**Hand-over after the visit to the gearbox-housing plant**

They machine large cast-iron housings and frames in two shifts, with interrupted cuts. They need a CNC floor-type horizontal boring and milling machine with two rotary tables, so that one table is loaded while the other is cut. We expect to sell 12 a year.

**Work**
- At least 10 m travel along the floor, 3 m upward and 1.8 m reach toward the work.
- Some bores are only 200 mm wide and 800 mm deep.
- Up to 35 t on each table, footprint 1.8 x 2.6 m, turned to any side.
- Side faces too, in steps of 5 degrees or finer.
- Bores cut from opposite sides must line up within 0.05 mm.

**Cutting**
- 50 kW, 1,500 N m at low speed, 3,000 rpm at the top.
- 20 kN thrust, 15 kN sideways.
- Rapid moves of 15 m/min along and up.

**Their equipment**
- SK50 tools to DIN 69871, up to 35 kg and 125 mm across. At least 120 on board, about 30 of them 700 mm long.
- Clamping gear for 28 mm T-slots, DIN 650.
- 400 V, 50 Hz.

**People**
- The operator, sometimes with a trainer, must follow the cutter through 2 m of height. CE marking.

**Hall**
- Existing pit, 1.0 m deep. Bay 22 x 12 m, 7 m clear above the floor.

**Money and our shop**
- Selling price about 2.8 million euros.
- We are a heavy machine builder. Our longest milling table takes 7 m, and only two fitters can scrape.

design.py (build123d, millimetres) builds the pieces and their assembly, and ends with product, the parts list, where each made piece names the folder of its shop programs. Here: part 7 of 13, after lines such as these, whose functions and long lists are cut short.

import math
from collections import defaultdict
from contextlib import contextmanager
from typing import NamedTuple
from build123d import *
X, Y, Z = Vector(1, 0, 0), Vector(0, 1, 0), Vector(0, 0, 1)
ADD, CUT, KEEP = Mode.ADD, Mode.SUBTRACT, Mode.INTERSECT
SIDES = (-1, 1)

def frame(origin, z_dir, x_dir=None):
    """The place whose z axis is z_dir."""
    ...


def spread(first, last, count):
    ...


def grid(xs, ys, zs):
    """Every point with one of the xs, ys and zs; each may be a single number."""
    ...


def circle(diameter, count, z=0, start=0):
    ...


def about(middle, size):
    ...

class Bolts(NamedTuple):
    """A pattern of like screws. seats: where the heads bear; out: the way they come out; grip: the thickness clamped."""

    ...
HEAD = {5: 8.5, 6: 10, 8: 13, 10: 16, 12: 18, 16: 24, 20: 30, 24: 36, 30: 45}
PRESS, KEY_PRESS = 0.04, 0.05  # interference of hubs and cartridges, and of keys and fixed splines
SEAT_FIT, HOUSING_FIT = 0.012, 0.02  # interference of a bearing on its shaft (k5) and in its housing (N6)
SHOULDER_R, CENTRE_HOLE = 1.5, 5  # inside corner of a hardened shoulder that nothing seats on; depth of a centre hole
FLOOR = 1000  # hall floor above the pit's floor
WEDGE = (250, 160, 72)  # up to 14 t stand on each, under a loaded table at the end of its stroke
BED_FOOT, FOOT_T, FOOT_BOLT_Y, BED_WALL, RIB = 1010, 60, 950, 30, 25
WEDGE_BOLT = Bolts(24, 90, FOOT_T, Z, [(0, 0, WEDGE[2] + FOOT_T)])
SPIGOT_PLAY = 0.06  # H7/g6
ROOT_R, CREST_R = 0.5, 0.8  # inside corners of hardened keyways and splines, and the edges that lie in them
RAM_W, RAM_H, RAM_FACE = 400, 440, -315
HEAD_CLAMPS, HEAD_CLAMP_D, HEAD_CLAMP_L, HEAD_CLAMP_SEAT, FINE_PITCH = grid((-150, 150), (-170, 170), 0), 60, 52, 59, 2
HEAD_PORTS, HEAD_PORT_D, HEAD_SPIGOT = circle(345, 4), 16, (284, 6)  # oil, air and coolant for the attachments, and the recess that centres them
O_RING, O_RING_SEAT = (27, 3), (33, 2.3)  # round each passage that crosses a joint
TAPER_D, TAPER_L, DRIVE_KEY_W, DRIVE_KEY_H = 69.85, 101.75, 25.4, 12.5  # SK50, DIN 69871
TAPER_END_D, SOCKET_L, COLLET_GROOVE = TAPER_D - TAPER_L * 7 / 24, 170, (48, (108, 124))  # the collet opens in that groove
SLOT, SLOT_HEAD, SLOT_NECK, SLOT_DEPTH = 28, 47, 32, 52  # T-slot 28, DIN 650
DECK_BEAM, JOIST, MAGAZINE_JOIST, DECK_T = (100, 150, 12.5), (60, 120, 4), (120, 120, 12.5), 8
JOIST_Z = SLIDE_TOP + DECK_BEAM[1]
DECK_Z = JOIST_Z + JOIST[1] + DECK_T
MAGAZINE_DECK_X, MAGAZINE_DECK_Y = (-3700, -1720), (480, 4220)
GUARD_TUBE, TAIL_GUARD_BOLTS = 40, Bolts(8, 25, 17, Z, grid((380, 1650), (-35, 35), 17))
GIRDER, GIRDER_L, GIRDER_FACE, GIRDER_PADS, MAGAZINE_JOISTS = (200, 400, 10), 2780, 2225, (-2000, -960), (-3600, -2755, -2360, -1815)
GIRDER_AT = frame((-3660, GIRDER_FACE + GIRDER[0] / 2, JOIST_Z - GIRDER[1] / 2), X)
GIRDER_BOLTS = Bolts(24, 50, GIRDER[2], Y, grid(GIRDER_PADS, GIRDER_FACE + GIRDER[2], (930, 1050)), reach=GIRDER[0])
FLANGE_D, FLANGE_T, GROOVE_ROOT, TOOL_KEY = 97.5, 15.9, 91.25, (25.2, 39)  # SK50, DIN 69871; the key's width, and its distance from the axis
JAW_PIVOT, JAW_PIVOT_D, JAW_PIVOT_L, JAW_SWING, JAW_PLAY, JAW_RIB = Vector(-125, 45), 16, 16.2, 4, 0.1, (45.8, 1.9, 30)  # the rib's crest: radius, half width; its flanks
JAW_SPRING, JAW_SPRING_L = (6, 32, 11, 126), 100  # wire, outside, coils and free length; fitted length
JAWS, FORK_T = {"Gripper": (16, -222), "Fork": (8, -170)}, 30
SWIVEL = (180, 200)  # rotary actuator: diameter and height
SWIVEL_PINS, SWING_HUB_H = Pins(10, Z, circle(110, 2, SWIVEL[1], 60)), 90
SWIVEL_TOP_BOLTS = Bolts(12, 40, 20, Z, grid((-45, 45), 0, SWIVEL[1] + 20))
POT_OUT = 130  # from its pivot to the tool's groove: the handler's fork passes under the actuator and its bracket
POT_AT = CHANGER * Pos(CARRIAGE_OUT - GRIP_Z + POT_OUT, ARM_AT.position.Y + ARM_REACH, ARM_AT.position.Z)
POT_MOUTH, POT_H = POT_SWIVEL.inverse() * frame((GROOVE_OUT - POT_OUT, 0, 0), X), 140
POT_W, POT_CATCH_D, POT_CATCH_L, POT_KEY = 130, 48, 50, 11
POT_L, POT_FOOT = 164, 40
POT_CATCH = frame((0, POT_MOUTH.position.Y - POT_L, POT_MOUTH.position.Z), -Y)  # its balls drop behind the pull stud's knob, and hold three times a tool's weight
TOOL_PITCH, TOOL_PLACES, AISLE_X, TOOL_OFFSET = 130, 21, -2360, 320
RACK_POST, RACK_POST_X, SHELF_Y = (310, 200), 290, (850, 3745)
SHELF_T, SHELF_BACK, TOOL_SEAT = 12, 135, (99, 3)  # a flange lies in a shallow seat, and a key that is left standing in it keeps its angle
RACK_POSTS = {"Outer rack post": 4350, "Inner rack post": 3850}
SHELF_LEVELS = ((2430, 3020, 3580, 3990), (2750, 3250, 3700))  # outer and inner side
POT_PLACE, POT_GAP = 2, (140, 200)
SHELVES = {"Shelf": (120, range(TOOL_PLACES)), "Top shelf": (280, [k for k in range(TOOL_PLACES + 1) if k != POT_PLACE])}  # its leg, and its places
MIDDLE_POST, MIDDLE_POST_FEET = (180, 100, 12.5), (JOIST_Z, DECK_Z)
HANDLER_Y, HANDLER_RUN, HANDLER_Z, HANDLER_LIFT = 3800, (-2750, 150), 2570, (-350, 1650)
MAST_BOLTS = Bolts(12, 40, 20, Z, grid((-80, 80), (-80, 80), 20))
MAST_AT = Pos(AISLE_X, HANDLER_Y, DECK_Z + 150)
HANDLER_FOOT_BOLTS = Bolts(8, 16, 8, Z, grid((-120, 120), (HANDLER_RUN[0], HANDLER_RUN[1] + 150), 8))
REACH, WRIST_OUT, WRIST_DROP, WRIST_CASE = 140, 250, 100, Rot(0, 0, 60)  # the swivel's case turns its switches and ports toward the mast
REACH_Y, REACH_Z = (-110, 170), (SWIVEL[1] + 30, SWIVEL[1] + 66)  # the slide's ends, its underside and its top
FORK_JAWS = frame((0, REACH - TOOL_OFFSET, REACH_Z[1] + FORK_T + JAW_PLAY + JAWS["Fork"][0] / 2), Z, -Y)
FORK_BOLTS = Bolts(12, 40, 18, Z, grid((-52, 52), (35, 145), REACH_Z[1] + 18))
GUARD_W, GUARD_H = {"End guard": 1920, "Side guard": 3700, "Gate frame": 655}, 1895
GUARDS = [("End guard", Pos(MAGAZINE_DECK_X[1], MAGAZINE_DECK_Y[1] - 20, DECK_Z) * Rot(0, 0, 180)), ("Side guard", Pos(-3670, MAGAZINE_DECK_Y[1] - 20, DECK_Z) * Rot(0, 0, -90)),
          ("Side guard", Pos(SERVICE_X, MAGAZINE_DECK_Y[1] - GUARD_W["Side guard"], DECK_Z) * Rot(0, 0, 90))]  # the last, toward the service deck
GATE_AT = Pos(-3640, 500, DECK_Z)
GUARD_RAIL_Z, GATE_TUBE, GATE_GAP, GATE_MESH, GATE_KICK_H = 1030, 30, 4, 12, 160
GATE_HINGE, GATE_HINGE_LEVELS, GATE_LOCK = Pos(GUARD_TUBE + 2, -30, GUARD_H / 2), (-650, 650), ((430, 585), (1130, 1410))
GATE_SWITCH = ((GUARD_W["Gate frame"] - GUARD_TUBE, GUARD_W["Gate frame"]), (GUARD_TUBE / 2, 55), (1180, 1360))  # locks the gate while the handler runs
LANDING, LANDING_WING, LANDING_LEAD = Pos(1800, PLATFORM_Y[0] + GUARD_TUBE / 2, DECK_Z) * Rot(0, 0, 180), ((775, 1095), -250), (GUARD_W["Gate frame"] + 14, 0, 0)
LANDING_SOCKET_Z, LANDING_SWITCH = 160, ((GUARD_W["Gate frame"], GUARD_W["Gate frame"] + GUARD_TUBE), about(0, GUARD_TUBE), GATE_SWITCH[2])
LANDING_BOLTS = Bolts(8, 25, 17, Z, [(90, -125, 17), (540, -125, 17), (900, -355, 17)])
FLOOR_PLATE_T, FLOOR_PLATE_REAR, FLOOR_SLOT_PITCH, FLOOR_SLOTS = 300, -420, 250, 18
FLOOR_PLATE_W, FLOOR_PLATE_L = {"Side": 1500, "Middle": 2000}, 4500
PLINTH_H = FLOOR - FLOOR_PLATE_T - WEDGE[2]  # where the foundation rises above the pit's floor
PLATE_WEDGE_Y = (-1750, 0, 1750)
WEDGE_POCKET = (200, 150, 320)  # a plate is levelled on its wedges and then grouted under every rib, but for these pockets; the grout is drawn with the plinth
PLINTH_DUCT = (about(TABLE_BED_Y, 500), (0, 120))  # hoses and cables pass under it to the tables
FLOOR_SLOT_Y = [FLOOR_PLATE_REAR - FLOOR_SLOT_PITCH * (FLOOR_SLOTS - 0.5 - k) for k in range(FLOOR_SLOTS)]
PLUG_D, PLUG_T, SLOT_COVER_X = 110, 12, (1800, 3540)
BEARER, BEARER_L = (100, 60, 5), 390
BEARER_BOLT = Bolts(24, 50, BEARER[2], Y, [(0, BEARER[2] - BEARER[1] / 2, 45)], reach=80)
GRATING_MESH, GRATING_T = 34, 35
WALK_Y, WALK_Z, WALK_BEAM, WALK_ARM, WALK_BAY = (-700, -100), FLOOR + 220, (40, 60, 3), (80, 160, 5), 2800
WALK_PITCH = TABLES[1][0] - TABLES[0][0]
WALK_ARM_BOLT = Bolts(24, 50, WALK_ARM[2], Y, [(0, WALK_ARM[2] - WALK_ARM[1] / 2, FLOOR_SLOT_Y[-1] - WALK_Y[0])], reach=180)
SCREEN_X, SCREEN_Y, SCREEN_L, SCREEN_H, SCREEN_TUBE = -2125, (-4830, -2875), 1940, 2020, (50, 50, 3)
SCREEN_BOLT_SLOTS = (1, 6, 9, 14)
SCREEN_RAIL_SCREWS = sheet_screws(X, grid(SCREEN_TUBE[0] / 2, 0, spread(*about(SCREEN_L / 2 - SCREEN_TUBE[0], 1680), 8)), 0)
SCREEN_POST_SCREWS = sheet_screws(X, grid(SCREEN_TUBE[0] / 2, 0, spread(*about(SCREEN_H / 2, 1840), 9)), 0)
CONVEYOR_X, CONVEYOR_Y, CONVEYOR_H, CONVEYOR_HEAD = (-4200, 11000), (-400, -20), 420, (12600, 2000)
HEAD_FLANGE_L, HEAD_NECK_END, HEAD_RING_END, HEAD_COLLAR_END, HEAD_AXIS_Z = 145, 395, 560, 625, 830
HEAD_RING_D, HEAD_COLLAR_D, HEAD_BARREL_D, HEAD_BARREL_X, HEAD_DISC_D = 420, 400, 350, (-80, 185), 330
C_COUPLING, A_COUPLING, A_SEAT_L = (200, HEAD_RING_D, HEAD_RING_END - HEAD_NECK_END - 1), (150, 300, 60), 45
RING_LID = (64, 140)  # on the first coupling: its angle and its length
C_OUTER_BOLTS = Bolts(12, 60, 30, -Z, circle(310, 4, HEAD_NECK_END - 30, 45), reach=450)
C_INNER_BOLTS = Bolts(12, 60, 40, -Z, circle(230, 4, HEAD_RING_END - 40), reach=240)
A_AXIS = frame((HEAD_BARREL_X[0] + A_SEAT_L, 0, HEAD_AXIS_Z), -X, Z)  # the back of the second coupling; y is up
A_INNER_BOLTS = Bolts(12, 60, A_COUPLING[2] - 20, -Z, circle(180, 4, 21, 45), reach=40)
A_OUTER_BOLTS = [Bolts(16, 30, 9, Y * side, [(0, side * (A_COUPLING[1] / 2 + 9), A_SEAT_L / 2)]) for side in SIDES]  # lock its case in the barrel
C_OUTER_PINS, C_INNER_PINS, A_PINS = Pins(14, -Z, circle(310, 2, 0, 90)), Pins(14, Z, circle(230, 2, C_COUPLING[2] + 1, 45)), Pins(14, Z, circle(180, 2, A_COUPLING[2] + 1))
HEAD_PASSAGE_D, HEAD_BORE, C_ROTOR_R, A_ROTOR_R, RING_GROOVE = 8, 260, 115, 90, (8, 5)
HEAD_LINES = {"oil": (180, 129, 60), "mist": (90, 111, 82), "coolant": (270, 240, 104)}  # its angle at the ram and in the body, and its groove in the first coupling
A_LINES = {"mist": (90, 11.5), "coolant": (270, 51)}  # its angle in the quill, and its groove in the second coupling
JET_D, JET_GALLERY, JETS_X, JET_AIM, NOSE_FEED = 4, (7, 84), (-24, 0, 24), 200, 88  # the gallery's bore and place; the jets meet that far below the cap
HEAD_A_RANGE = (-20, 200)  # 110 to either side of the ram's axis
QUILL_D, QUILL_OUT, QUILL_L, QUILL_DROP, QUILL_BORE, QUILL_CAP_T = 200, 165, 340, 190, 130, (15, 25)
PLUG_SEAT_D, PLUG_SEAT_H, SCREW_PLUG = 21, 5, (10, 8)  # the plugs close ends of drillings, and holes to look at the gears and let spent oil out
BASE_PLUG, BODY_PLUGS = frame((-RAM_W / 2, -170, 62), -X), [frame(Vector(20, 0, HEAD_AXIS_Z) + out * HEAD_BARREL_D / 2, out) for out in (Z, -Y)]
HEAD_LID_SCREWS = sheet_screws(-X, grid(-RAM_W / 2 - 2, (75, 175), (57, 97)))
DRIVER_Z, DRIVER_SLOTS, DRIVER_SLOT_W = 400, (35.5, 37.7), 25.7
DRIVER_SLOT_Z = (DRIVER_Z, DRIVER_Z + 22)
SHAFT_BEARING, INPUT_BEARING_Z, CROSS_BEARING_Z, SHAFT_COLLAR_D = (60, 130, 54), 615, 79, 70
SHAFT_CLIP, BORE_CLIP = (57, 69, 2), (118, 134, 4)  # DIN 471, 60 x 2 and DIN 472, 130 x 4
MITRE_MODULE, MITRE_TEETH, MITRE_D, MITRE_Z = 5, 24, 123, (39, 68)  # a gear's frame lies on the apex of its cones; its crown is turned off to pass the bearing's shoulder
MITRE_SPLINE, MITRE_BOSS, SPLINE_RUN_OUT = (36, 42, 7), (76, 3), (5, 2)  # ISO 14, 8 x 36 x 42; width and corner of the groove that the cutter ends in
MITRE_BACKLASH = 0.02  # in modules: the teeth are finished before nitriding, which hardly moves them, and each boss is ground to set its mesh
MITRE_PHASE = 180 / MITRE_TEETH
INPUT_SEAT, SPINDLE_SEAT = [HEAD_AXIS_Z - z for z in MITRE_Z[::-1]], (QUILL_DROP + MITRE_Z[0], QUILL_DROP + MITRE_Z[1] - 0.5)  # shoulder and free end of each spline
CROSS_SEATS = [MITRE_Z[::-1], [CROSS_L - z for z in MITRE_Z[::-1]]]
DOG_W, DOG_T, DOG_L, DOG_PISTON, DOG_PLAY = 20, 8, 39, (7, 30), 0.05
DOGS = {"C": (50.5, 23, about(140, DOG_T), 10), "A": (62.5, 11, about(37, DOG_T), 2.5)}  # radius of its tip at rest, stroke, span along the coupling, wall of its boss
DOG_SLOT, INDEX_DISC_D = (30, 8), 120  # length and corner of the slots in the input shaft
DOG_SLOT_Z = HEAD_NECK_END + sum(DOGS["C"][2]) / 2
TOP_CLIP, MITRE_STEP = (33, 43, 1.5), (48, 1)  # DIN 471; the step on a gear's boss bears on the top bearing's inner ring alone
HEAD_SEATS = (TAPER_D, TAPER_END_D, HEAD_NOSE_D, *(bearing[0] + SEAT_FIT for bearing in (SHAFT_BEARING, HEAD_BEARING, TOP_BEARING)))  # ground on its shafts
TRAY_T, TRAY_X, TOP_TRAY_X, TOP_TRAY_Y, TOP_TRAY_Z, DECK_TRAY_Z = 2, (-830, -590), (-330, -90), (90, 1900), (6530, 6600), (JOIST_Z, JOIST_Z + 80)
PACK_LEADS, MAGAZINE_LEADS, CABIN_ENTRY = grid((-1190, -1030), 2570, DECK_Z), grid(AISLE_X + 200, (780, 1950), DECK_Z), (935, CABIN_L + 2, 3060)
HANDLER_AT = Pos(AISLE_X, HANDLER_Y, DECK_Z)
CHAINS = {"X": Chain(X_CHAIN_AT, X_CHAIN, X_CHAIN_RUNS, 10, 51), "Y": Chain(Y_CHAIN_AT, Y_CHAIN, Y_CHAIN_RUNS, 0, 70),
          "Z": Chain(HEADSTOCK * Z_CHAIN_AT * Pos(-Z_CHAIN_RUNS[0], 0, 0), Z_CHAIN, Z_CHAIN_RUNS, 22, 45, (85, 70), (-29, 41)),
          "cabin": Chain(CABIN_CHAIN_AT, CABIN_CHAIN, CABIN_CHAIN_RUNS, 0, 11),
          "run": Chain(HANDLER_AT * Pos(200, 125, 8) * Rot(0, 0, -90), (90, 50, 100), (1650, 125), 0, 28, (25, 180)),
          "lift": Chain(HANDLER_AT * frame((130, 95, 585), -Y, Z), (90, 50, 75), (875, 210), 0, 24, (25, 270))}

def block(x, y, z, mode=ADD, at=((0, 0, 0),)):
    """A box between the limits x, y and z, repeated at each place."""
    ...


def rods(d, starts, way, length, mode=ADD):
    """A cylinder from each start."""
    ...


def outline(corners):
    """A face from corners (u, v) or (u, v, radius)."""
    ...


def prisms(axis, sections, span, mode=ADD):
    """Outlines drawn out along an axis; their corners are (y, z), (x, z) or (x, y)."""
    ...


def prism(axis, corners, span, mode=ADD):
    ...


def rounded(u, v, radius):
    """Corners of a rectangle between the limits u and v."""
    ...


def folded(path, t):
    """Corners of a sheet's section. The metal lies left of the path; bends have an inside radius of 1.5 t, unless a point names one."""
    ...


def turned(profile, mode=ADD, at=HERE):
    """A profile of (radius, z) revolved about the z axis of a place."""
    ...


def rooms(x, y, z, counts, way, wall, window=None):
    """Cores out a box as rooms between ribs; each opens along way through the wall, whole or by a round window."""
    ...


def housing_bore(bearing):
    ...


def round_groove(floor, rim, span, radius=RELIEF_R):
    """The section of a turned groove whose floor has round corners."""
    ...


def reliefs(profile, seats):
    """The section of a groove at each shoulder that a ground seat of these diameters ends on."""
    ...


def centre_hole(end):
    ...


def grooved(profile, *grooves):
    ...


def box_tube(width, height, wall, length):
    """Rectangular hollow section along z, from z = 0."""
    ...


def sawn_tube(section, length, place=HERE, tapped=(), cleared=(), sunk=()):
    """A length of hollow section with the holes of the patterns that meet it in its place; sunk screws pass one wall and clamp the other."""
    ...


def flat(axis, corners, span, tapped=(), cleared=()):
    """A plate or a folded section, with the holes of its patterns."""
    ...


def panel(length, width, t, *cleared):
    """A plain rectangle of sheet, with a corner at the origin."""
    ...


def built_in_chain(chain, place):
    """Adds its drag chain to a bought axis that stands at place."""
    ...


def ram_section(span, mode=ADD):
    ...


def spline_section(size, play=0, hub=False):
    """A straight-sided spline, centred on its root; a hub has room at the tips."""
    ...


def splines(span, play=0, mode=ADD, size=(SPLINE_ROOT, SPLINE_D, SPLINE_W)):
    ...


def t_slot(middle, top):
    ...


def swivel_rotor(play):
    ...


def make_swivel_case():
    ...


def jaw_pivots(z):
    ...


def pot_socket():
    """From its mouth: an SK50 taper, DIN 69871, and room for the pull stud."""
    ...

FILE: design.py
def make_tool_pot():
    """In its actuator's frame."""
    with BuildPart() as pot:
        block(about(0, POT_W), (-POT_W / 2, POT_MOUTH.position.Y - 34), (SWIVEL[1], SWIVEL[1] + POT_H))
        block(about(0, POT_W), (-POT_W / 2, POT_CATCH.position.Y), (SWIVEL[1] + POT_FOOT, SWIVEL[1] + POT_H), CUT)
        turned([(0, 0), (40, 0), (46, 34), (0, 34)], ADD, POT_MOUTH)
        block(about(0, TOOL_KEY[0]), (POT_MOUTH.position.Y - 34, POT_MOUTH.position.Y + POT_KEY), (POT_MOUTH.position.Z + TOOL_KEY[1], SWIVEL[1] + POT_H))  # key
        turned([(0, 0), *pot_socket(), (0, 2 * POT_OUT)], CUT, POT_MOUTH)
        rods(POT_CATCH_D, [POT_CATCH.position], Y, POT_CATCH_L + 6, CUT)
        SWIVEL_TOP_BOLTS.clear(POT_H)
        SWIVEL_PINS.ream()
    return pot.part


def make_pot_catch():
    with BuildPart() as catch:
        turned(rounded((14.5, POT_CATCH_D / 2), (-POT_CATCH_L, 0), 0))
        with Locations(*circle(34, 4, -41)):
            Sphere(5)
        prism("z", circle(63.5, 6), (0, 8))
    return catch.part


# ======== Tool rack and handler ========
def guard_bolts(name):
    inset, reach = (800, 200) if name == "Side guard" else (200, 125)
    return Bolts(8, 25, 17, Z, grid((inset, GUARD_W[name] - inset), reach, 17))


def guard_feet(name):
    """Plates that reach inward, past the joist, to their screws."""
    bolts = guard_bolts(name)
    block((-40, 40), (-bolts.seats[0][1] - GUARD_TUBE / 2, 35), (-bolts.grip, 0), at=bolts.seats)
    bolts.clear()


def make_rack_girder():
    return sawn_tube(GIRDER, GIRDER_L, GIRDER_AT, sunk=[GIRDER_BOLTS])


def middle_post_place(side):
    return Pos(AISLE_X + side * (TOOL_OFFSET + SHELF_BACK + MIDDLE_POST[0] / 2), GIRDER_AT.position.Y, MIDDLE_POST_FEET[side > 0])


def make_middle_post():
    return sawn_tube(MIDDLE_POST, SHELF_LEVELS[0][-1] - JOIST_Z)


def make_magazine_deck():
    tapped = [HANDLER_FOOT_BOLTS.at(HANDLER_AT), *(guard_bolts(name).at(place) for name, place in [*GUARDS, ("Gate frame", GATE_AT)])]
    with BuildPart() as deck:
        add(flat("z", rounded(MAGAZINE_DECK_X, MAGAZINE_DECK_Y, 0), (DECK_Z - DECK_T, DECK_Z), tapped))
        rods(80, MAGAZINE_LEADS, -Z, DECK_T, CUT)
        wide, deep, _ = MIDDLE_POST
        block(about(0, wide + 2), about(0, deep + 2), (0, DECK_Z), CUT, [middle_post_place(-1)])
    return deck.part


def rack_post(name):
    half, deep = RACK_POST[0] / 2, RACK_POST[1]
    return flat("z", folded([(half, -40), (half, 0), (-half, 0), (-half, -deep)], 5), (0, RACK_POSTS[name] - DECK_Z))


def make_outer_rack_post():
    return rack_post("Outer rack post")


def make_inner_rack_post():
    return rack_post("Inner rack post")


def make_post_rib():
    half = RACK_POST[0] / 2 - 5
    return flat("z", [(-half, -RACK_POST[1]), (0, -RACK_POST[1]), (half, -40), (half, -5, 8), (-half, -5, 8)], (-8, 0))


def tool_places(numbers):
    return grid(0, [POT_AT.position.Y + TOOL_PITCH * (k - POT_PLACE) - sum(SHELF_Y) / 2 for k in numbers], 0)


def folded_shelf(name):
    """Its frame lies on the line of the tools' axes, in the rack's middle; the notches, open to +x, pass the 80 neck under an SK50 flange."""
    leg, numbers = SHELVES[name]
    with BuildPart() as shelf:
        prism("y", folded([(28, 0), (-SHELF_BACK, 0), (-SHELF_BACK, -leg)], SHELF_T), about(0, SHELF_Y[1] - SHELF_Y[0]))
        if POT_PLACE not in numbers:
            block((-SHELF_BACK, 30), about(0, POT_GAP[0]), (-POT_GAP[1], 0), CUT, tool_places([POT_PLACE]))
        rods(81, tool_places(numbers), -Z, SHELF_T, CUT)
        block((0, 30), about(0, 81), (-SHELF_T, 0), CUT, tool_places(numbers))
    return shelf.part


def tool_seat(y):
    """Corners of a seat: round toward the aisle, square beside the key."""
    r, half, near = TOOL_SEAT[0] / 2, TOOL_KEY[0] / 2, TOOL_KEY[1] + 2
    side = [(-near, half, 0), (-r - 6, half, 5), (-r - 6, r, 20), (r, r, r - 0.5)]
    return [(u, y + v, radius) for u, v, radius in side] + [(u, y - v, radius) for u, v, radius in side[::-1]]


def seated_shelf(name):
    with BuildPart() as shelf:
        add(folded_shelf(name))
        with Locations(*tool_places(SHELVES[name][1])):
            add(flat("z", tool_seat(0), (-TOOL_SEAT[1], 0)), mode=CUT)
    return shelf.part


def make_shelf():
    return seated_shelf("Shelf")


def make_top_shelf():
    return seated_shelf("Top shelf")


def make_tool(neck, neck_l, tip, length):
    """An SK50 holder with pull stud and tool, hanging from its flange's front face at z = 0."""
    gauge, rim, root = 19.1, FLANGE_D / 2, GROOVE_ROOT / 2
    with BuildPart() as tool:
        turned([(0, -length), (tip / 2, -length), (tip / 2, -neck_l), (neck / 2, -neck_l), (neck / 2, -16), (39.5, -16), (39.5, 0), (rim, 0), (rim, 4.2), (root, 6), (root, 10), (rim, 11.8), (rim, FLANGE_T),
                (TAPER_D / 2, FLANGE_T), (TAPER_D / 2, gauge), (20.1, gauge + TAPER_L), (10.5, gauge + TAPER_L), (10.5, gauge + TAPER_L + 25), (14, gauge + TAPER_L + 26), (14, gauge + TAPER_L + 34), (0, gauge + TAPER_L + 34)])
        for side, floor in zip(SIDES, DRIVER_SLOTS):
            block((side * floor, side * rim), about(0, DRIVER_SLOT_W), (0, FLANGE_T), CUT)
    return tool.part


def make_handler_track():
    run = (HANDLER_RUN[0] - 120, HANDLER_RUN[1] + 120)
    with BuildPart() as track:
        block((-140, 140), (run[0] - 60, run[1] + 60), (0, 8))
        prism("y", [(-60, 0), (60, 0), (60, 80), (80, 80), (80, 110), (-80, 110), (-80, 80), (-60, 80)], run)
        block((-90, 90), (-30, 30), (0, 145), at=grid(0, (run[0] - 30, run[1] + 30), 0))
        block((-65, 65), (run[0] - 300, run[0]), (10, 140))  # its motor
        block((0, 250), (-1525, run[1]), (0, 8))
        built_in_chain(CHAINS["run"], HANDLER_AT)
        HANDLER_FOOT_BOLTS.clear()
    return track.part


def make_handler_truck():
    with BuildPart() as truck:
        block((-105, 105), (-120, 120), (60, 150))
        block((-80.1, 80.1), (-120, 120), (79.9, 110.1), CUT)
        block((-62, 62), (-120, 120), (60, 80), CUT)
        prism("y", folded([(109, 120), (109, 259), (245, 259)], 4), (-200, 60))  # takes the drag chain
        CHAINS["run"].slots(HANDLER_AT)
        MAST_BOLTS.at(Pos(0, 0, 150)).tap()
    return truck.part


def make_handler_mast():
    low, high = (HANDLER_Z + travel - MAST_AT.position.Z for travel in HANDLER_LIFT)
    with BuildPart() as mast:
        block((-100, 100), (-100, 100), (0, MAST_BOLTS.grip))
        block((-55, 55), (-55, 55), (0, high + 30))
        block((-75, 75), (-75, 75), (0, 30), at=grid(0, 0, (low - 230, high)))
        block((-55, 55), (55, 185), (160, 480))  # its motor
        built_in_chain(CHAINS["lift"], MAST_AT)
        channel([((85, 175), (95, 215), (400, 1310), "+y-z+z")], TRAY_T)
        block((55, 87), (95, 185), (400, 480))
        MAST_BOLTS.clear()
    return mast.part


def handler_swivel_place():
    return Pos(0, -WRIST_OUT, HANDLER_Z - WRIST_DROP - MAST_AT.position.Z)


def make_handler_slide():
    """With the case of the wrist's swivel."""
    top, seat, tip = HANDLER_Z - MAST_AT.position.Z, handler_swivel_place().position.Z, 10 - WRIST_OUT - SWIVEL[0] / 2
    with BuildPart() as slide:
        block((-80, 80), (-80, 80), (top - 200, top))
        block((-80, 80), (tip, 0), (seat - RIB, seat))
        for side in SIDES:
            prism("x", [(tip, seat), (tip, seat - RIB), (-80, top - 200), (0, top - 200), (0, seat)], (side * 76, side * 84))
        block((-55.1, 55.1), (-55.1, 55.1), (top - 200, top), CUT)
        block((80, 175), (-110, -106), (top - 460, seat))  # takes the drag chain
        CHAINS["lift"].slots(MAST_AT)
        add(handler_swivel_place() * WRIST_CASE * make_swivel_case())
    return slide.part


def reach_rail(play):
    """Corners (x, z) of the rail that the fork's slide runs on."""
    half = [(22 + play, REACH_Z[0] - 2), (22 + play, REACH_Z[0] + 8 - play), (34 + play, REACH_Z[0] + 8 - play), (34 + play, REACH_Z[0] + 20 + play)]
    return half + [(-x, z) for x, z in half[::-1]]


def make_reach_guide():
    """The swivel's rotor, with the cylinder and rail of the slide."""
    with BuildPart() as guide:
        turned(swivel_rotor(0))
        block((-60, 60), REACH_Y, (SWIVEL[1], REACH_Z[0] - 2))
        prism("y", reach_rail(0), REACH_Y)
        block((-10, 10), (REACH_Y[0] + 10, REACH_Y[0] + 30), (REACH_Z[0], REACH_Z[1] - 9))  # stop
    return guide.part


def make_reach_slide():
    with BuildPart() as slide:
        prism("z", rounded((-66, 66), REACH_Y, 10), REACH_Z)
        prism("y", reach_rail(0.05), REACH_Y, CUT)
        block((-11, 11), (REACH_Y[0] + 10, REACH_Y[0] + 30 + REACH), (REACH_Z[0], REACH_Z[1] - 8), CUT)
        FORK_BOLTS.tap()
    return slide.part


def make_handler_fork():
    """Carries a pair of jaws on top, and a key with a lead-in."""
    (thick, spring), (wide, near), coil, axis, seat = JAWS["Fork"], TOOL_KEY, JAW_SPRING[1], FORK_JAWS.position, REACH_Z[1] + FORK_T
    pivots = [(FORK_JAWS * Pos(at)).position for at in jaw_pivots(thick / 2 + JAW_PLAY)]
    key = [(wide / 2, axis.Y + 140), (wide / 2, axis.Y + near + 4), (wide / 2 - 2, axis.Y + near)]
    with BuildPart() as fork:
        prism("z", rounded((-70, 70), (axis.Y + 90, REACH_Y[1]), 10), (REACH_Z[1], seat))
        prism("z", key + [(-x, y) for x, y in key[::-1]], (seat, seat + thick))
        block((-70, 70), about(axis.Y - spring, coil + 4), about(axis.Z, coil + 2), CUT)
        rods(JAW_PIVOT_D, pivots, -Z, JAW_PIVOT_L, CUT)
        rods(12, pivots, -Z, 2 * FORK_T, CUT)
        FORK_BOLTS.clear(FORK_T)
    return fork.part


def tube_frame(x, z, tube):
    """A frame of square tube with a middle rail."""
    deep = -GUARD_TUBE / 2, tube - GUARD_TUBE / 2
    block(x, deep, z)
    for high in ((z[0] + tube, GUARD_RAIL_Z - tube / 2), (GUARD_RAIL_Z + tube / 2, z[1] - tube)):
        block((x[0] + tube, x[1] - tube), deep, high, CUT)


def welded_mesh(x, z, tube, pitch=25):
    """Fills such a frame."""
    back = tube - GUARD_TUBE / 2
    block((x[0] + 20, x[1] - 20), (back - 4, back), (-3, 3), at=grid(0, 0, (280, 520, 760, 1320, 1590)))
    block((-2.5, 2.5), (back - 8, back - 4), (z[0] + 20, z[1] - 20), at=grid(spread(x[0] + tube + pitch - 3, x[1] - tube - pitch + 3, (x[1] - x[0] - 2 * tube) // pitch - 1), 0, 0))


def mesh_frame(x, z, tube):
    tube_frame(x, z, tube)
    welded_mesh(x, z, tube)


def make_guard_panel(name):
    with BuildPart() as guard:
        guard_feet(name)
        mesh_frame((0, GUARD_W[name]), (0, GUARD_H), GUARD_TUBE)
    return guard.part


def gate_posts():
    wide, half = GUARD_W["Gate frame"], GUARD_TUBE / 2
    block((0, wide), (-half, half), (0, GUARD_H))
    block((GUARD_TUBE, wide - GUARD_TUBE), (-half, half), (GUARD_TUBE, GUARD_H - GUARD_TUBE), CUT)
    block((wide - GUARD_TUBE - 20, wide), (GATE_TUBE - half, half), (0, GUARD_H))  # the gate shuts against this strip
    with Locations(GATE_HINGE):
        block((-22, -12), (-45, 10), (-15, 15))
        block((-22, 10), (-45, -15), (-15, 15))  # and opens against this stop
        with Locations(*grid(0, 0, GATE_HINGE_LEVELS)):
            rods(10, [(0, 0, -50)], Z, 100)
            rods(18, grid(0, 0, (-50, 20)), Z, 30)
            block((-17, 0), (0, 10), (0, 30), at=grid(0, 0, (-50, 20)))


def make_gate_frame():
    with BuildPart() as posts:
        gate_posts()
        block(*GATE_SWITCH)
        guard_feet("Gate frame")
    return posts.part


def make_landing_frame():
    """Its head rail runs round the ladder's post to the wing."""
    ((near, far), back), half, head = LANDING_WING, GUARD_TUBE / 2, (GUARD_H - GUARD_TUBE, GUARD_H)
    with BuildPart() as posts:
        gate_posts()
        block(*LANDING_SWITCH)
        block((-14, 14), (-14, 14), (LANDING_SOCKET_Z, GATE_SWITCH[2][0]), at=[LANDING_LEAD])  # duct from the switch down to its socket
        block((0, near + 10), (-half, half), head)
        block((near, near + 10), (back, half), head)
        with Locations((0, back, 0)):
            mesh_frame((near, far), (0, GUARD_H), GUARD_TUBE)
        block((-30, 30), (-20, 125), (-LANDING_BOLTS.grip, 0), at=LANDING_BOLTS.seats)
        LANDING_BOLTS.clear()
    return posts.part

def make_gate():
    """The cabin passes 44 behind the landing's gate: slots of 7 keep fingers back (ISO 13857), and a kick rail reaches down to the sill."""
    inset, front = GUARD_TUBE + GATE_GAP, -GUARD_TUBE / 2
    wide, high = (inset, GUARD_W["Gate frame"] - inset), (inset, GUARD_H - inset)
    with BuildPart() as gate:
        tube_frame(wide, high, GATE_TUBE)
        block(wide, (front, front + GATE_TUBE), (inset, GATE_KICK_H))
        block(GATE_LOCK[0], (front, front + GATE_TUBE - 6), GATE_LOCK[1])
        rods(24, [(GATE_LOCK[0][1] - 45, front, sum(GATE_LOCK[1]) / 2)], -Y, 25)  # knob
        with Locations(GATE_HINGE), Locations(*grid(0, 0, GATE_HINGE_LEVELS)):
            rods(18, [(0, 0, -20)], Z, 39.8)
            block((2, 18), (0, 10), (-20, 19.8))
            rods(10.2, [(0, 0, -20)], Z, 40, CUT)
        welded_mesh(wide, high, GATE_TUBE, GATE_MESH)
    return gate.part


# ======== Floor plates, gratings, screen and conveyor ========
def plate_wedges(size):
    return [Pos(side * (FLOOR_PLATE_W[size] / 2 - 300), y, 0) * Rot(0, 0, -90 * side) for y in PLATE_WEDGE_Y for side in SIDES]


def floor_plate_casting(size):
    """Its frame lies on its plinth."""
    wide, long, top = about(0, FLOOR_PLATE_W[size]), FLOOR_PLATE_L, WEDGE[2] + FLOOR_PLATE_T
    with BuildPart() as plate:
        block(wide, about(0, long), (WEDGE[2], top))
        rooms(about(0, FLOOR_PLATE_W[size] - 70), about(0, long - 70), (WEDGE[2], top - 90), (3, long // 550, 1), -Z, 0)
        with Locations(*plate_wedges(size)):
            rods(170, [(0, 0, WEDGE[2])], Z, FLOOR_PLATE_T)
            rods(PLUG_D - 20, [WEDGE_BOLT.seats[0]], Z, FLOOR_PLATE_T, CUT)
    return plate.part


def floor_slots(size):
    long = FLOOR_PLATE_L
    return [t_slot(FLOOR_SLOT_PITCH * (k + 0.5) - long / 2, WEDGE[2] + FLOOR_PLATE_T) for k in range(long // FLOOR_SLOT_PITCH)]


def floor_plate(size):
    """It is slung from eye bolts in its slots."""
    with BuildPart() as plate:
        add(floor_plate_casting(size))
        with Locations(*plate_wedges(size)):
            rods(PLUG_D, [(0, 0, WEDGE[2] + FLOOR_PLATE_T)], -Z, PLUG_T, CUT)
            WEDGE_BOLT.clear()
        prisms("x", floor_slots(size), about(0, FLOOR_PLATE_W[size]), CUT)
    return plate.part


def make_side_floor_plate():
    return floor_plate("Side")


def make_middle_floor_plate():
    return floor_plate("Middle")


def plinth(size):
    wide, long, (across, inward, outward) = about(0, FLOOR_PLATE_W[size]), FLOOR_PLATE_L, WEDGE_POCKET
    with BuildPart() as piece:
        prism("z", rounded(wide, about(0, long), 20), (0, PLINTH_H + WEDGE[2]))
        block(about(0, across), (-inward, outward), (PLINTH_H, PLINTH_H + WEDGE[2]), CUT, plate_wedges(size))
        block(wide, *PLINTH_DUCT, CUT, [(0, long / 2 - FLOOR_PLATE_REAR, 0)])
    return piece.part


def make_side_plinth():
    return plinth("Side")


def make_middle_plinth():
    return plinth("Middle")


def make_anchor_plug():
    with BuildPart() as plug:
        turned([(0, -PLUG_T), (PLUG_D / 2 - 0.3, -PLUG_T), (PLUG_D / 2 - 0.3, -1.5), (PLUG_D / 2 - 1.8, 0), (0, 0)])
    return plug.part


def make_slot_cover():
    half = [(SLOT / 2 - 0.2, 0), (SLOT / 2 - 0.2, -SLOT_DEPTH), (SLOT / 2 - 2.2, -SLOT_DEPTH), (SLOT / 2 - 2.2, -3)]
    return flat("x", half + [(-y, z) for y, z in half[::-1]], SLOT_COVER_X)


def make_grating_bearer():
    with BuildPart() as bearer:
        box_tube(*BEARER, BEARER_L)
        BEARER_BOLT.clear(BEARER[1])
    return bearer.part


def make_grating_stop():
    return flat("z", folded([(0, 40), (0, 0), (40, 0)], 4), (0, 100))


def make_grating(length, width, cross_pitch=GRATING_MESH):
    """Bearing bars along y, cross bars along x, and an edge bar all round."""
    nx, ny = round(length / GRATING_MESH), round(width / cross_pitch)
    dx, dy = (length - 4) / nx, (width - 4) / ny
    holes = [Wire.make_polygon([(x, y), (x + dx - 4, y), (x + dx - 4, y + dy - 4), (x, y + dy - 4)]) for x, y, _ in grid([4 + dx * i for i in range(nx)], [4 + dy * j for j in range(ny)], 0)]
    with BuildPart() as grating:
        extrude(Face(outline(rounded((0, length), (0, width), 0)).outer_wire(), holes), GRATING_T, dir=Z, clean=False)
    return grating.part


def make_walkway_arm():
    with BuildPart() as arm:
        box_tube(*WALK_ARM, WALK_Y[1] - WALK_Y[0])
        WALK_ARM_BOLT.clear(WALK_ARM[1])
    return arm.part


def make_walkway_beam():
    return sawn_tube(WALK_BEAM, WALK_PITCH + WALK_BAY / 2)


def make_short_walkway_beam():
    return sawn_tube(WALK_BEAM, WALK_BAY)


def screen_rail_place(y, z):
    return frame((SCREEN_X, y + SCREEN_TUBE[0], z), Y)


def screen_bolts(slots):
    return Bolts(24, 50, SCREEN_TUBE[2], Z, grid(SCREEN_X, [FLOOR_SLOT_Y[k] for k in slots], FLOOR + SCREEN_TUBE[2]), reach=80)


def make_screen_rail():
    """Has the holes for either panel's place on the slots, so that a panel stands either way up."""
    with BuildPart() as sole:
        box_tube(*SCREEN_TUBE, SCREEN_L - 2 * SCREEN_TUBE[0])
        for y, slots in zip(SCREEN_Y, (SCREEN_BOLT_SLOTS[:2], SCREEN_BOLT_SLOTS[2:])):
            screen_bolts(slots).at(screen_rail_place(y, FLOOR + SCREEN_TUBE[1] / 2).inverse()).clear(SCREEN_TUBE[1])
        SCREEN_RAIL_SCREWS.tap()
    return sole.part


def make_screen_post():
    return sawn_tube(SCREEN_TUBE, SCREEN_H, tapped=[SCREEN_POST_SCREWS])


def make_screen_sheet():
    return panel(SCREEN_L / 2 - 12, SCREEN_H - 20, 2)


def make_conveyor():
    (start, knee), (x, z), high = CONVEYOR_X, CONVEYOR_HEAD, CONVEYOR_H
    inside = (CONVEYOR_Y[0] + 25, CONVEYOR_Y[1] - 25)
    with BuildPart() as conveyor:
        prism("y", [(start, 0), (knee + 150, 0, 500), (x - 300, z - 200, 200), (x + 250, z - 200), (x + 250, z + 200, 150), (x - 500, z + 200, 500), (knee - 40, high, 200), (start, high)], CONVEYOR_Y)
        block((start + 100, knee - 400), inside, (high - 170, high), CUT)
        block((0, 6), inside, (high - 170, high - 135), at=grid(spread(start + 400, knee - 700, 24), 0, 0))  # flights of the belt
        block((x - 150, x + 220), inside, (z - 200, z + 120), CUT)  # discharge
        block((x - 900, x - 840), (-25, 25), (0, 900), at=grid(0, inside, 0))
        block((x - 100, x + 100), (CONVEYOR_Y[0] - 160, CONVEYOR_Y[0]), (z - 100, z + 100))
        rods(170, [(x, CONVEYOR_Y[0] - 90, z + 100)], Z, 280)
        rods(40.2, [(x, CONVEYOR_Y[0] - 100, z)], Y, CONVEYOR_Y[1] - CONVEYOR_Y[0] + 100, CUT)
    return conveyor.part


def make_conveyor_shaft():
    x, z = CONVEYOR_HEAD
    with BuildPart() as shaft:
        rods(40, [(x, CONVEYOR_Y[0] - 99, z)], Y, CONVEYOR_Y[1] - CONVEYOR_Y[0] + 110)
        for y in (CONVEYOR_Y[0] + 25.2, CONVEYOR_Y[1] - 45.2):
            prism("y", [(x + u, z + v) for u, v, _ in circle(200, 8)], (y, y + 20))
    return shaft.part


# ======== Indexing milling head ========
def head_spigot():
    r, high = (HEAD_SPIGOT[0] - SPIGOT_PLAY) / 2, HEAD_SPIGOT[1] - 1
    return [(HEAD_BORE / 2, -high), (r - 1.5, -high), (r, 1.5 - high), (r, 0)]


def plug_seat(place, depth):
    """A spot face, and the tapped hole of a screw plug under it."""
    with Locations(place):
        rods(PLUG_SEAT_D, [(0, 0, 0)], -Z, PLUG_SEAT_H, CUT)
        rods(SCREW_PLUG[0], [(0, 0, 0)], -Z, depth, CUT)


def make_screw_plug():
    d, length = SCREW_PLUG
    with BuildPart() as plug:
        rods(d, [(0, 0, 0)], -Z, length)
        prism("z", circle(5.8, 6), (-4, 0), CUT)
    return plug.part


def polar(r, angle, z):
    return Vector(circle(2 * r, 1, z, angle)[0])


def passage(*points, d=HEAD_PASSAGE_D):
    """Drillings from point to point, each running a little past its ends."""
    for start, end in zip(points, points[1:]):
        way = (end - start).normalized()
        rods(d, [start - way * 2], way, (end - start).length + 4, CUT)


def ring_groove(r, z):
    """In a coupling's rotor, between two of its seals."""
    turned(rounded((r - RING_GROOVE[1], r), about(z, RING_GROOVE[0] + 1), 0), CUT)


def make_head_base():
    with BuildPart() as base:
        rods(RAM_H - 2, [(0, 0, 0)], Z, HEAD_NECK_END)
        block(about(0, RAM_W), about(0, RAM_H), (0, HEAD_NECK_END), KEEP)
        ram_section((0, HEAD_FLANGE_L))
        rods(HEAD_RING_D, [(0, 0, HEAD_NECK_END)], -Z, 14)  # the flats end at a rim
        rods(345, [(0, 0, RIB)], Z, HEAD_NECK_END - C_OUTER_BOLTS.grip - RIB, CUT)
        rods(HEAD_BORE, [(0, 0, 0)], Z, HEAD_NECK_END, CUT)
        turned([*head_spigot(), (HEAD_BORE / 2, 0)])
        rods(36, HEAD_PORTS, Z, HEAD_NECK_END)
        rods(HEAD_PASSAGE_D, HEAD_PORTS, Z, HEAD_NECK_END, CUT)
        rods(O_RING_SEAT[0], HEAD_PORTS, Z, O_RING_SEAT[1], CUT)
        rods(HEAD[C_OUTER_BOLTS.d] + 1, [(x, y, 0) for x, y, _ in C_OUTER_BOLTS.seats], Z, RIB, CUT)  # pass the coupling's screws
        with Locations((0, 0, HEAD_NECK_END)):
            C_OUTER_PINS.ream(C_OUTER_BOLTS.grip)
        rods(20, HEAD_CLAMPS, Z, 40, CUT)
        plug_seat(BASE_PLUG, 18)
        C_OUTER_BOLTS.clear()
        rods(16, [(0, RAM_H / 2, 100)], -Y, 30, CUT)  # eye bolt
        HEAD_LID_SCREWS.tap()
    return base.part


def make_head_stud():
    with BuildPart() as stud:
        turned([(0, 30), (10, 30), (10, 0), (15, 0), (15, -6), (9, -10), (9, -26), (15, -30), (15, -36), (11, -40), (0, -40)])
    return stud.part


def make_head_lid():
    return flat("x", rounded((60, 190), (46, 108), 10), (-RAM_W / 2 - 2, -RAM_W / 2), cleared=[HEAD_LID_SCREWS])


def coupling_parting(size, play):
    r, width = size[0] / 2 + 32 + play, size[2]
    return [(r, 0), (r, 0.3 * width - play), (r + 8, 0.3 * width - play), (r + 8, 0.7 * width + play), (r, 0.7 * width + play)]


def make_coupling_case(size, bolts=None, pins=None):
    with BuildPart() as case:
        parting = coupling_parting(size, 0.1)
        turned([(size[1] / 2, 0), *parting, (parting[0][0], size[2]), (size[1] / 2 - 6, size[2]), (size[1] / 2, size[2] - 6)])
        if bolts:
            bolts.tap()
            pins.stand()
    return case.part


def make_a_coupling_case():
    r = A_COUPLING[0] / 2 + 40
    with BuildPart() as case:
        add(make_coupling_case(A_COUPLING))
        revolve(Rot(0, 0, HEAD_A_RANGE[0]) * (Plane.XZ * outline(rounded((r - 2, r + 12), (20, 40), 0))), Axis.Z, HEAD_A_RANGE[1] - HEAD_A_RANGE[0], mode=CUT)
        block((r - 2, r + 12), (-8, 8), (20, 40), CUT, [Rot(0, 0, angle) for angle in HEAD_A_RANGE])
        for bolts in A_OUTER_BOLTS:
            bolts.tap()
        for name, (_, angle, _) in HEAD_LINES.items():  # the oil ends in its release chamber
            x, y, _ = polar(C_ROTOR_R, angle, 0)
            turn, z = 180 - math.degrees(math.asin(2 * y / A_COUPLING[1])), A_AXIS.position.X - x
            inward = [polar(at, turn, A_LINES[name][1]) for at in (r + 20, r - 8)] if name in A_LINES else []
            passage(polar(A_COUPLING[1] / 2, turn, z), polar(r + 26, turn, z), *inward, d=HEAD_PASSAGE_D - 1)
    return case.part


def make_a_coupling_rotor():
    r = A_COUPLING[0] / 2 + 40
    with BuildPart() as rotor:
        add(make_coupling_rotor(A_COUPLING, A_INNER_BOLTS, A_PINS))
        block((r - 2, r + 10), (-8, 8), (22, 38))  # its stop
        turned([(0, 5), (A_COUPLING[0] / 2 + 4, 5), (A_COUPLING[0] / 2, 11), (0, 11)], CUT)  # clears the input shaft's gear
        dog_guide("A", A_COUPLING)
        for angle, z in A_LINES.values():
            ring_groove(r - 8, z)
            passage(polar(r - 10, angle, z), polar(A_ROTOR_R, angle, z), d=HEAD_PASSAGE_D - 1)
            passage(polar(A_ROTOR_R, angle, z), polar(A_ROTOR_R, angle, A_COUPLING[2] + 1))
        passage(*(polar(at, A_LINES["mist"][0], 16) for at in (A_ROTOR_R, A_COUPLING[0] / 2)), d=JET_D)  # aims at the cross shaft's first gear
    return rotor.part


def make_coupling_rotor(size, bolts, pins):
    with BuildPart() as rotor:
        parting = coupling_parting(size, 0)
        turned([(size[0] / 2, 5), (parting[0][0], 5), *parting[1:], (parting[0][0], size[2] + 1), (size[0] / 2, size[2] + 1)])
        bolts.clear(size[2] - 4 - bolts.grip)
        pins.stand()
    return rotor.part


def dog_place(axis):
    tip, _, span, _ = DOGS[axis]
    return Pos(tip, 0, sum(span) / 2)


def dog_shape(play=0, stroke=0, mode=ADD):
    """A dog with its piston, from its tip, or the room that it moves in."""
    block((-stroke, DOG_L), about(0, DOG_W + 2 * play), about(0, DOG_T + 2 * play), mode)
    block((DOG_L - stroke, DOG_L + DOG_PISTON[0]), about(0, DOG_PISTON[1] + 2 * play), about(0, DOG_T + 2 * play), mode)


def dog_guide(axis, size):
    tip, stroke, (low, high), wall = DOGS[axis]
    block((tip, size[0] / 2), about(0, DOG_PISTON[1] + 24), (low - wall, high + wall))
    with Locations(dog_place(axis)):
        dog_shape(DOG_PLAY, stroke, CUT)


def make_coupling_dog():
    with BuildPart() as dog:
        dog_shape()
    return dog.part


def make_c_coupling_case():
    r, ports, skin, middle = C_COUPLING[0] / 2 + 40, Vector(HEAD_PORTS[0]).length, HEAD_RING_D / 2, C_COUPLING[2] / 2 - 2
    with BuildPart() as lid:
        turned(rounded((skin - 2, skin + 2), about(middle, RING_LID[1]), 0))
        prism("z", [(0, 0), *(tuple(polar(2 * skin, 90 + angle, 0)) for angle in about(0, RING_LID[0]))], (0, C_COUPLING[2]), KEEP)
    with BuildPart() as case:
        add(make_coupling_case(C_COUPLING, C_OUTER_BOLTS.at(Pos(0, 0, -HEAD_NECK_END)), C_OUTER_PINS))
        rods(HEAD_PASSAGE_D, HEAD_PORTS[:1], Z, 30, CUT)  # to its release chamber
        add(lid.part)
        for seat in [polar(skin + 2, 90 + angle, z) for angle in about(0, RING_LID[0] - 8) for z in about(middle, RING_LID[1] - 40)] + [polar(skin, 182, 10)]:
            with Locations(frame(seat, Vector(seat.X, seat.Y).normalized())):  # sunk heads of the lid's screws, and of a plug
                rods(8, [(0, 0, 1)], -Z, 2, CUT)
                prism("z", circle(4.6, 6), (-4, 0), CUT)
        for angle, _, z in HEAD_LINES.values():
            passage(polar(ports, angle, 0), polar(ports, angle, z))
            passage(polar(ports, angle, z), polar(r, angle, z), d=HEAD_PASSAGE_D - 1)
    return case.part


def make_c_coupling_rotor():
    r = C_COUPLING[0] / 2 + 40
    with BuildPart() as rotor:
        add(make_coupling_rotor(C_COUPLING, C_INNER_BOLTS.at(Pos(0, 0, -HEAD_NECK_END)), C_INNER_PINS))
        dog_guide("C", C_COUPLING)
        for _, angle, z in HEAD_LINES.values():
            ring_groove(r, z)
            passage(polar(r - 2, angle, z), polar(C_ROTOR_R, angle, z), d=HEAD_PASSAGE_D - 1)
            passage(polar(C_ROTOR_R, angle, z), polar(C_ROTOR_R, angle, C_COUPLING[2] + 1))
    return rotor.part


def input_bearing_seat():
    seat, end = housing_bore(SHAFT_BEARING) / 2, INPUT_BEARING_Z + SHAFT_BEARING[2]
    return [(seat + 2, HEAD_RING_END), (seat, HEAD_RING_END + 4), (seat, end), (seat - 8, end)]


def clip_groove(clip, face, way=1):
    """The section of a circlip's groove, from the face that the clip holds."""
    return rounded([d / 2 for d in clip[:2]], sorted((face, face + way * (clip[2] + 0.15))), 0)


def make_head_body():
    (near, far), r, neck = HEAD_BARREL_X, HEAD_BARREL_D / 2, HEAD_COLLAR_D / 2 - 12
    across, seat = frame((0, 0, HEAD_AXIS_Z), X, Z), A_COUPLING[1] / 2 - PRESS
    with BuildPart() as body:
        turned([(0, HEAD_RING_END), (HEAD_COLLAR_D / 2, HEAD_RING_END), (HEAD_COLLAR_D / 2, HEAD_COLLAR_END, 8), (neck, HEAD_COLLAR_END), (r - 8, HEAD_AXIS_Z), (0, HEAD_AXIS_Z)])
        prism("y", [(near, HEAD_AXIS_Z), (near, HEAD_COLLAR_END + 18, 20), (-neck, HEAD_COLLAR_END + 4), (-neck, HEAD_AXIS_Z)], (-neck, neck), CUT)
        turned([(0, near), (r, near), (r, far - 98), (r - 3, far - 95), (r, far - 92), (r, far, 35), (0, far)], ADD, across)
        turned([(0, near), (seat, near), (seat, near + A_SEAT_L), (135, near + A_SEAT_L), (135, near + 60), (r - 22, near + 80), (r - 22, far - 22, 20), (0, far - 22)], CUT, across)
        turned([(0, HEAD_RING_END), *input_bearing_seat(), (input_bearing_seat()[-1][0], HEAD_AXIS_Z), (0, HEAD_AXIS_Z)], CUT)
        turned(clip_groove(BORE_CLIP, INPUT_BEARING_Z, -1), CUT)
        for place in BODY_PLUGS:
            plug_seat(place, 45)
        C_INNER_BOLTS.tap()
        rods(HEAD_PASSAGE_D, [polar(C_ROTOR_R, angle, HEAD_RING_END) for _, angle, _ in HEAD_LINES.values()], Z, 175, CUT)
        with Locations((0, 0, HEAD_NECK_END)):
            C_INNER_PINS.ream()
        for bolts in A_OUTER_BOLTS:
            bolts._replace(grip=bolts.length).at(A_AXIS).clear(bolts.d)
    return body.part


def mitre_blank():
    """A mitre gear's section: front, tip cone, crown, back cone and boss."""
    (front, back), bore, pitch, rise = MITRE_Z, MITRE_SPLINE[0] / 2 - 0.5, MITRE_MODULE * MITRE_TEETH / 2, MITRE_MODULE / math.sqrt(2)
    crown, slope, boss, face = MITRE_D / 2, (pitch + rise) / (pitch - rise), MITRE_BOSS[0] / 2, back - MITRE_BOSS[1]
    return [(bore, front), (front * slope, front), (crown, crown / slope), (crown, 2 * pitch - crown), (2 * pitch - face, face), (boss, face, SHOULDER_R), (boss, back - MITRE_STEP[1]),
            (MITRE_STEP[0] / 2 + MITRE_STEP[1], back - MITRE_STEP[1]), (MITRE_STEP[0] / 2, back), (bore, back)]


def mitre_gap():
    """The gap that lies on +x: involutes on the back cone and a round root, drawn toward the apex."""
    cone, count = MITRE_MODULE * MITRE_TEETH / math.sqrt(2), MITRE_TEETH * math.sqrt(2)
    base, ray = cone * math.cos(math.radians(20)), (X + Z).normalized()
    involute = lambda r: math.tan(math.acos(base / r)) - math.acos(base / r)
    flank = [(r, (math.pi / 2 + MITRE_BACKLASH) / count - involute(cone) + involute(r)) for r in spread(cone - 0.85 * MITRE_MODULE, cone + 1.3 * MITRE_MODULE, 6)]

    def section(scale):
        def point(r, angle):
            on_cone = Vector(r, 0, 2 * cone - r).rotate(Axis.Z, math.degrees(angle) * math.sqrt(2))
            return on_cone * (scale * cone / on_cone.dot(ray))

        left, right = ([point(r, side * half) for r, half in flank] for side in SIDES)
        root = Edge.make_three_point_arc(left[0], point(cone - 1.25 * MITRE_MODULE, 0), right[0])
        return Wire([Edge.make_spline(left[::-1]), root, Edge.make_spline(right), Edge.make_line(right[-1], left[-1])])

    return Solid.make_loft([section(0.5), section(1.1)], ruled=True)


def make_mitre_gear():
    with BuildPart() as gear:
        turned(mitre_blank())
        splines(MITRE_Z, -KEY_PRESS, CUT, MITRE_SPLINE)
        with PolarLocations(0, MITRE_TEETH):
            add(mitre_gap(), mode=CUT)
    return gear.part


def notch_floor(axis):
    tip, stroke, *_ = DOGS[axis]
    return tip - stroke - 1.5


def spline_seat(shoulder, end):
    """The profile of a mitre gear's seat on a shaft along z, from its shoulder to its free end."""
    r, way = MITRE_SPLINE[1] / 2, math.copysign(1, end - shoulder)
    return [(r, shoulder), (r, end - way), (r - 1, end)]


def spline_run_out(shoulder, end):
    wide, corner = SPLINE_RUN_OUT
    return round_groove(MITRE_SPLINE[0] / 2 - 0.3, MITRE_SPLINE[1] / 2 + 1, (shoulder, shoulder + math.copysign(wide, end - shoulder)), corner)


def spline_cut(shoulder, end):
    """From where to where the cutter goes."""
    way = math.copysign(1, end - shoulder)
    return sorted((shoulder + way * SPLINE_RUN_OUT[0] / 2, end))


def mitre_splines(seat, turn=0):
    """Cuts the spline on a seat, turned by that angle."""
    start, end = spline_cut(*seat)
    gaps = Face(Wire.make_circle(MITRE_SPLINE[1] / 2 + 1), [spline_section(MITRE_SPLINE).wire()])
    extrude(Pos(0, 0, start) * Rot(0, 0, turn) * gaps, end - start, dir=Z, mode=CUT)


def input_shaft_profile():
    """From the SK50 taper and flange, DIN 69871, to the gear's seat."""
    seat, collar, end = (SHAFT_BEARING[0] + SEAT_FIT) / 2, SHAFT_COLLAR_D / 2, spline_seat(*INPUT_SEAT)
    clip = INPUT_BEARING_Z + SHAFT_BEARING[2] + 1
    return [(0, DRIVER_Z - TAPER_L), (TAPER_END_D / 2, DRIVER_Z - TAPER_L), (TAPER_D / 2, DRIVER_Z), (TAPER_D / 2, DRIVER_Z + 3.2), (48.75, DRIVER_Z + 3.2), (48.75, DRIVER_Z + 19.1), (collar, DRIVER_Z + 19.1, SHOULDER_R),
            (collar, INPUT_BEARING_Z), (seat, INPUT_BEARING_Z), (seat, clip), (seat - 0.1, clip), (seat - 0.1, end[0][1]), *end, (0, end[-1][1])]


def input_shaft_grooves():
    return [*reliefs(input_shaft_profile(), HEAD_SEATS), clip_groove(SHAFT_CLIP, INPUT_BEARING_Z + SHAFT_BEARING[2])]


def dog_slot():
    return rounded(about(0, DOG_W + 2 * DOG_PLAY), about(DOG_SLOT_Z, DOG_SLOT[0]), DOG_SLOT[1])


def make_input_shaft():
    profile = input_shaft_profile()
    with BuildPart() as shaft:
        grooved(profile, *input_shaft_grooves(), spline_run_out(*INPUT_SEAT), centre_hole(profile[-1][1]))
        for side, floor in zip(SIDES, DRIVER_SLOTS):
            prism("z", rounded((side * floor, side * 50), about(0, DRIVER_SLOT_W), ROOT_R), DRIVER_SLOT_Z, CUT)
            prism("x", dog_slot(), sorted((side * notch_floor("C"), side * SHAFT_COLLAR_D)), CUT)
        mitre_splines(INPUT_SEAT, MITRE_PHASE)
    return shaft.part


def cross_shaft_profile():
    (near, far), seat = (spline_seat(*ends) for ends in CROSS_SEATS), (SHAFT_BEARING[0] + SEAT_FIT) / 2
    start, end, disc, boss, face = near[0][1], far[0][1], INDEX_DISC_D / 2, MITRE_BOSS[0] / 2, CROSS_BEARING_Z - MITRE_BOSS[1]
    return [(0, near[-1][1]), *near[::-1], (disc, start), (disc, face), (boss, face, SHOULDER_R), (boss, CROSS_BEARING_Z), (seat, CROSS_BEARING_Z),
            (seat, end - 1), (seat - 1, end), *far, (0, far[-1][1])]


def index_notches():
    """Four, in the rim of the cross shaft's flange."""
    across = about(0, DOG_W + 2 * DOG_PLAY)
    spans = [sorted((side * notch_floor("A"), side * (INDEX_DISC_D / 2 + 2))) for side in SIDES]
    return [rounded(*sides, 0) for span in spans for sides in ((span, across), (across, span))]


def make_cross_shaft():
    with BuildPart() as shaft:
        grooved(cross_shaft_profile(), *reliefs(cross_shaft_profile(), HEAD_SEATS), *(spline_run_out(*seat) for seat in CROSS_SEATS))
        for seat in CROSS_SEATS:
            mitre_splines(seat)
        prisms("z", index_notches(), (MITRE_Z[1], CROSS_BEARING_Z), CUT)
    return shaft.part


def mist_jet():
    """From the quill's face to the mesh of the second pair: mouth, way and length."""
    mouth, teeth = Vector(0, QUILL_OUT - A_COUPLING[2] - 1, QUILL_DROP + A_ROTOR_R), Vector(0, 50, QUILL_DROP + 59)
    way = (teeth - mouth).normalized()
    return mouth - way * 2, way, 56
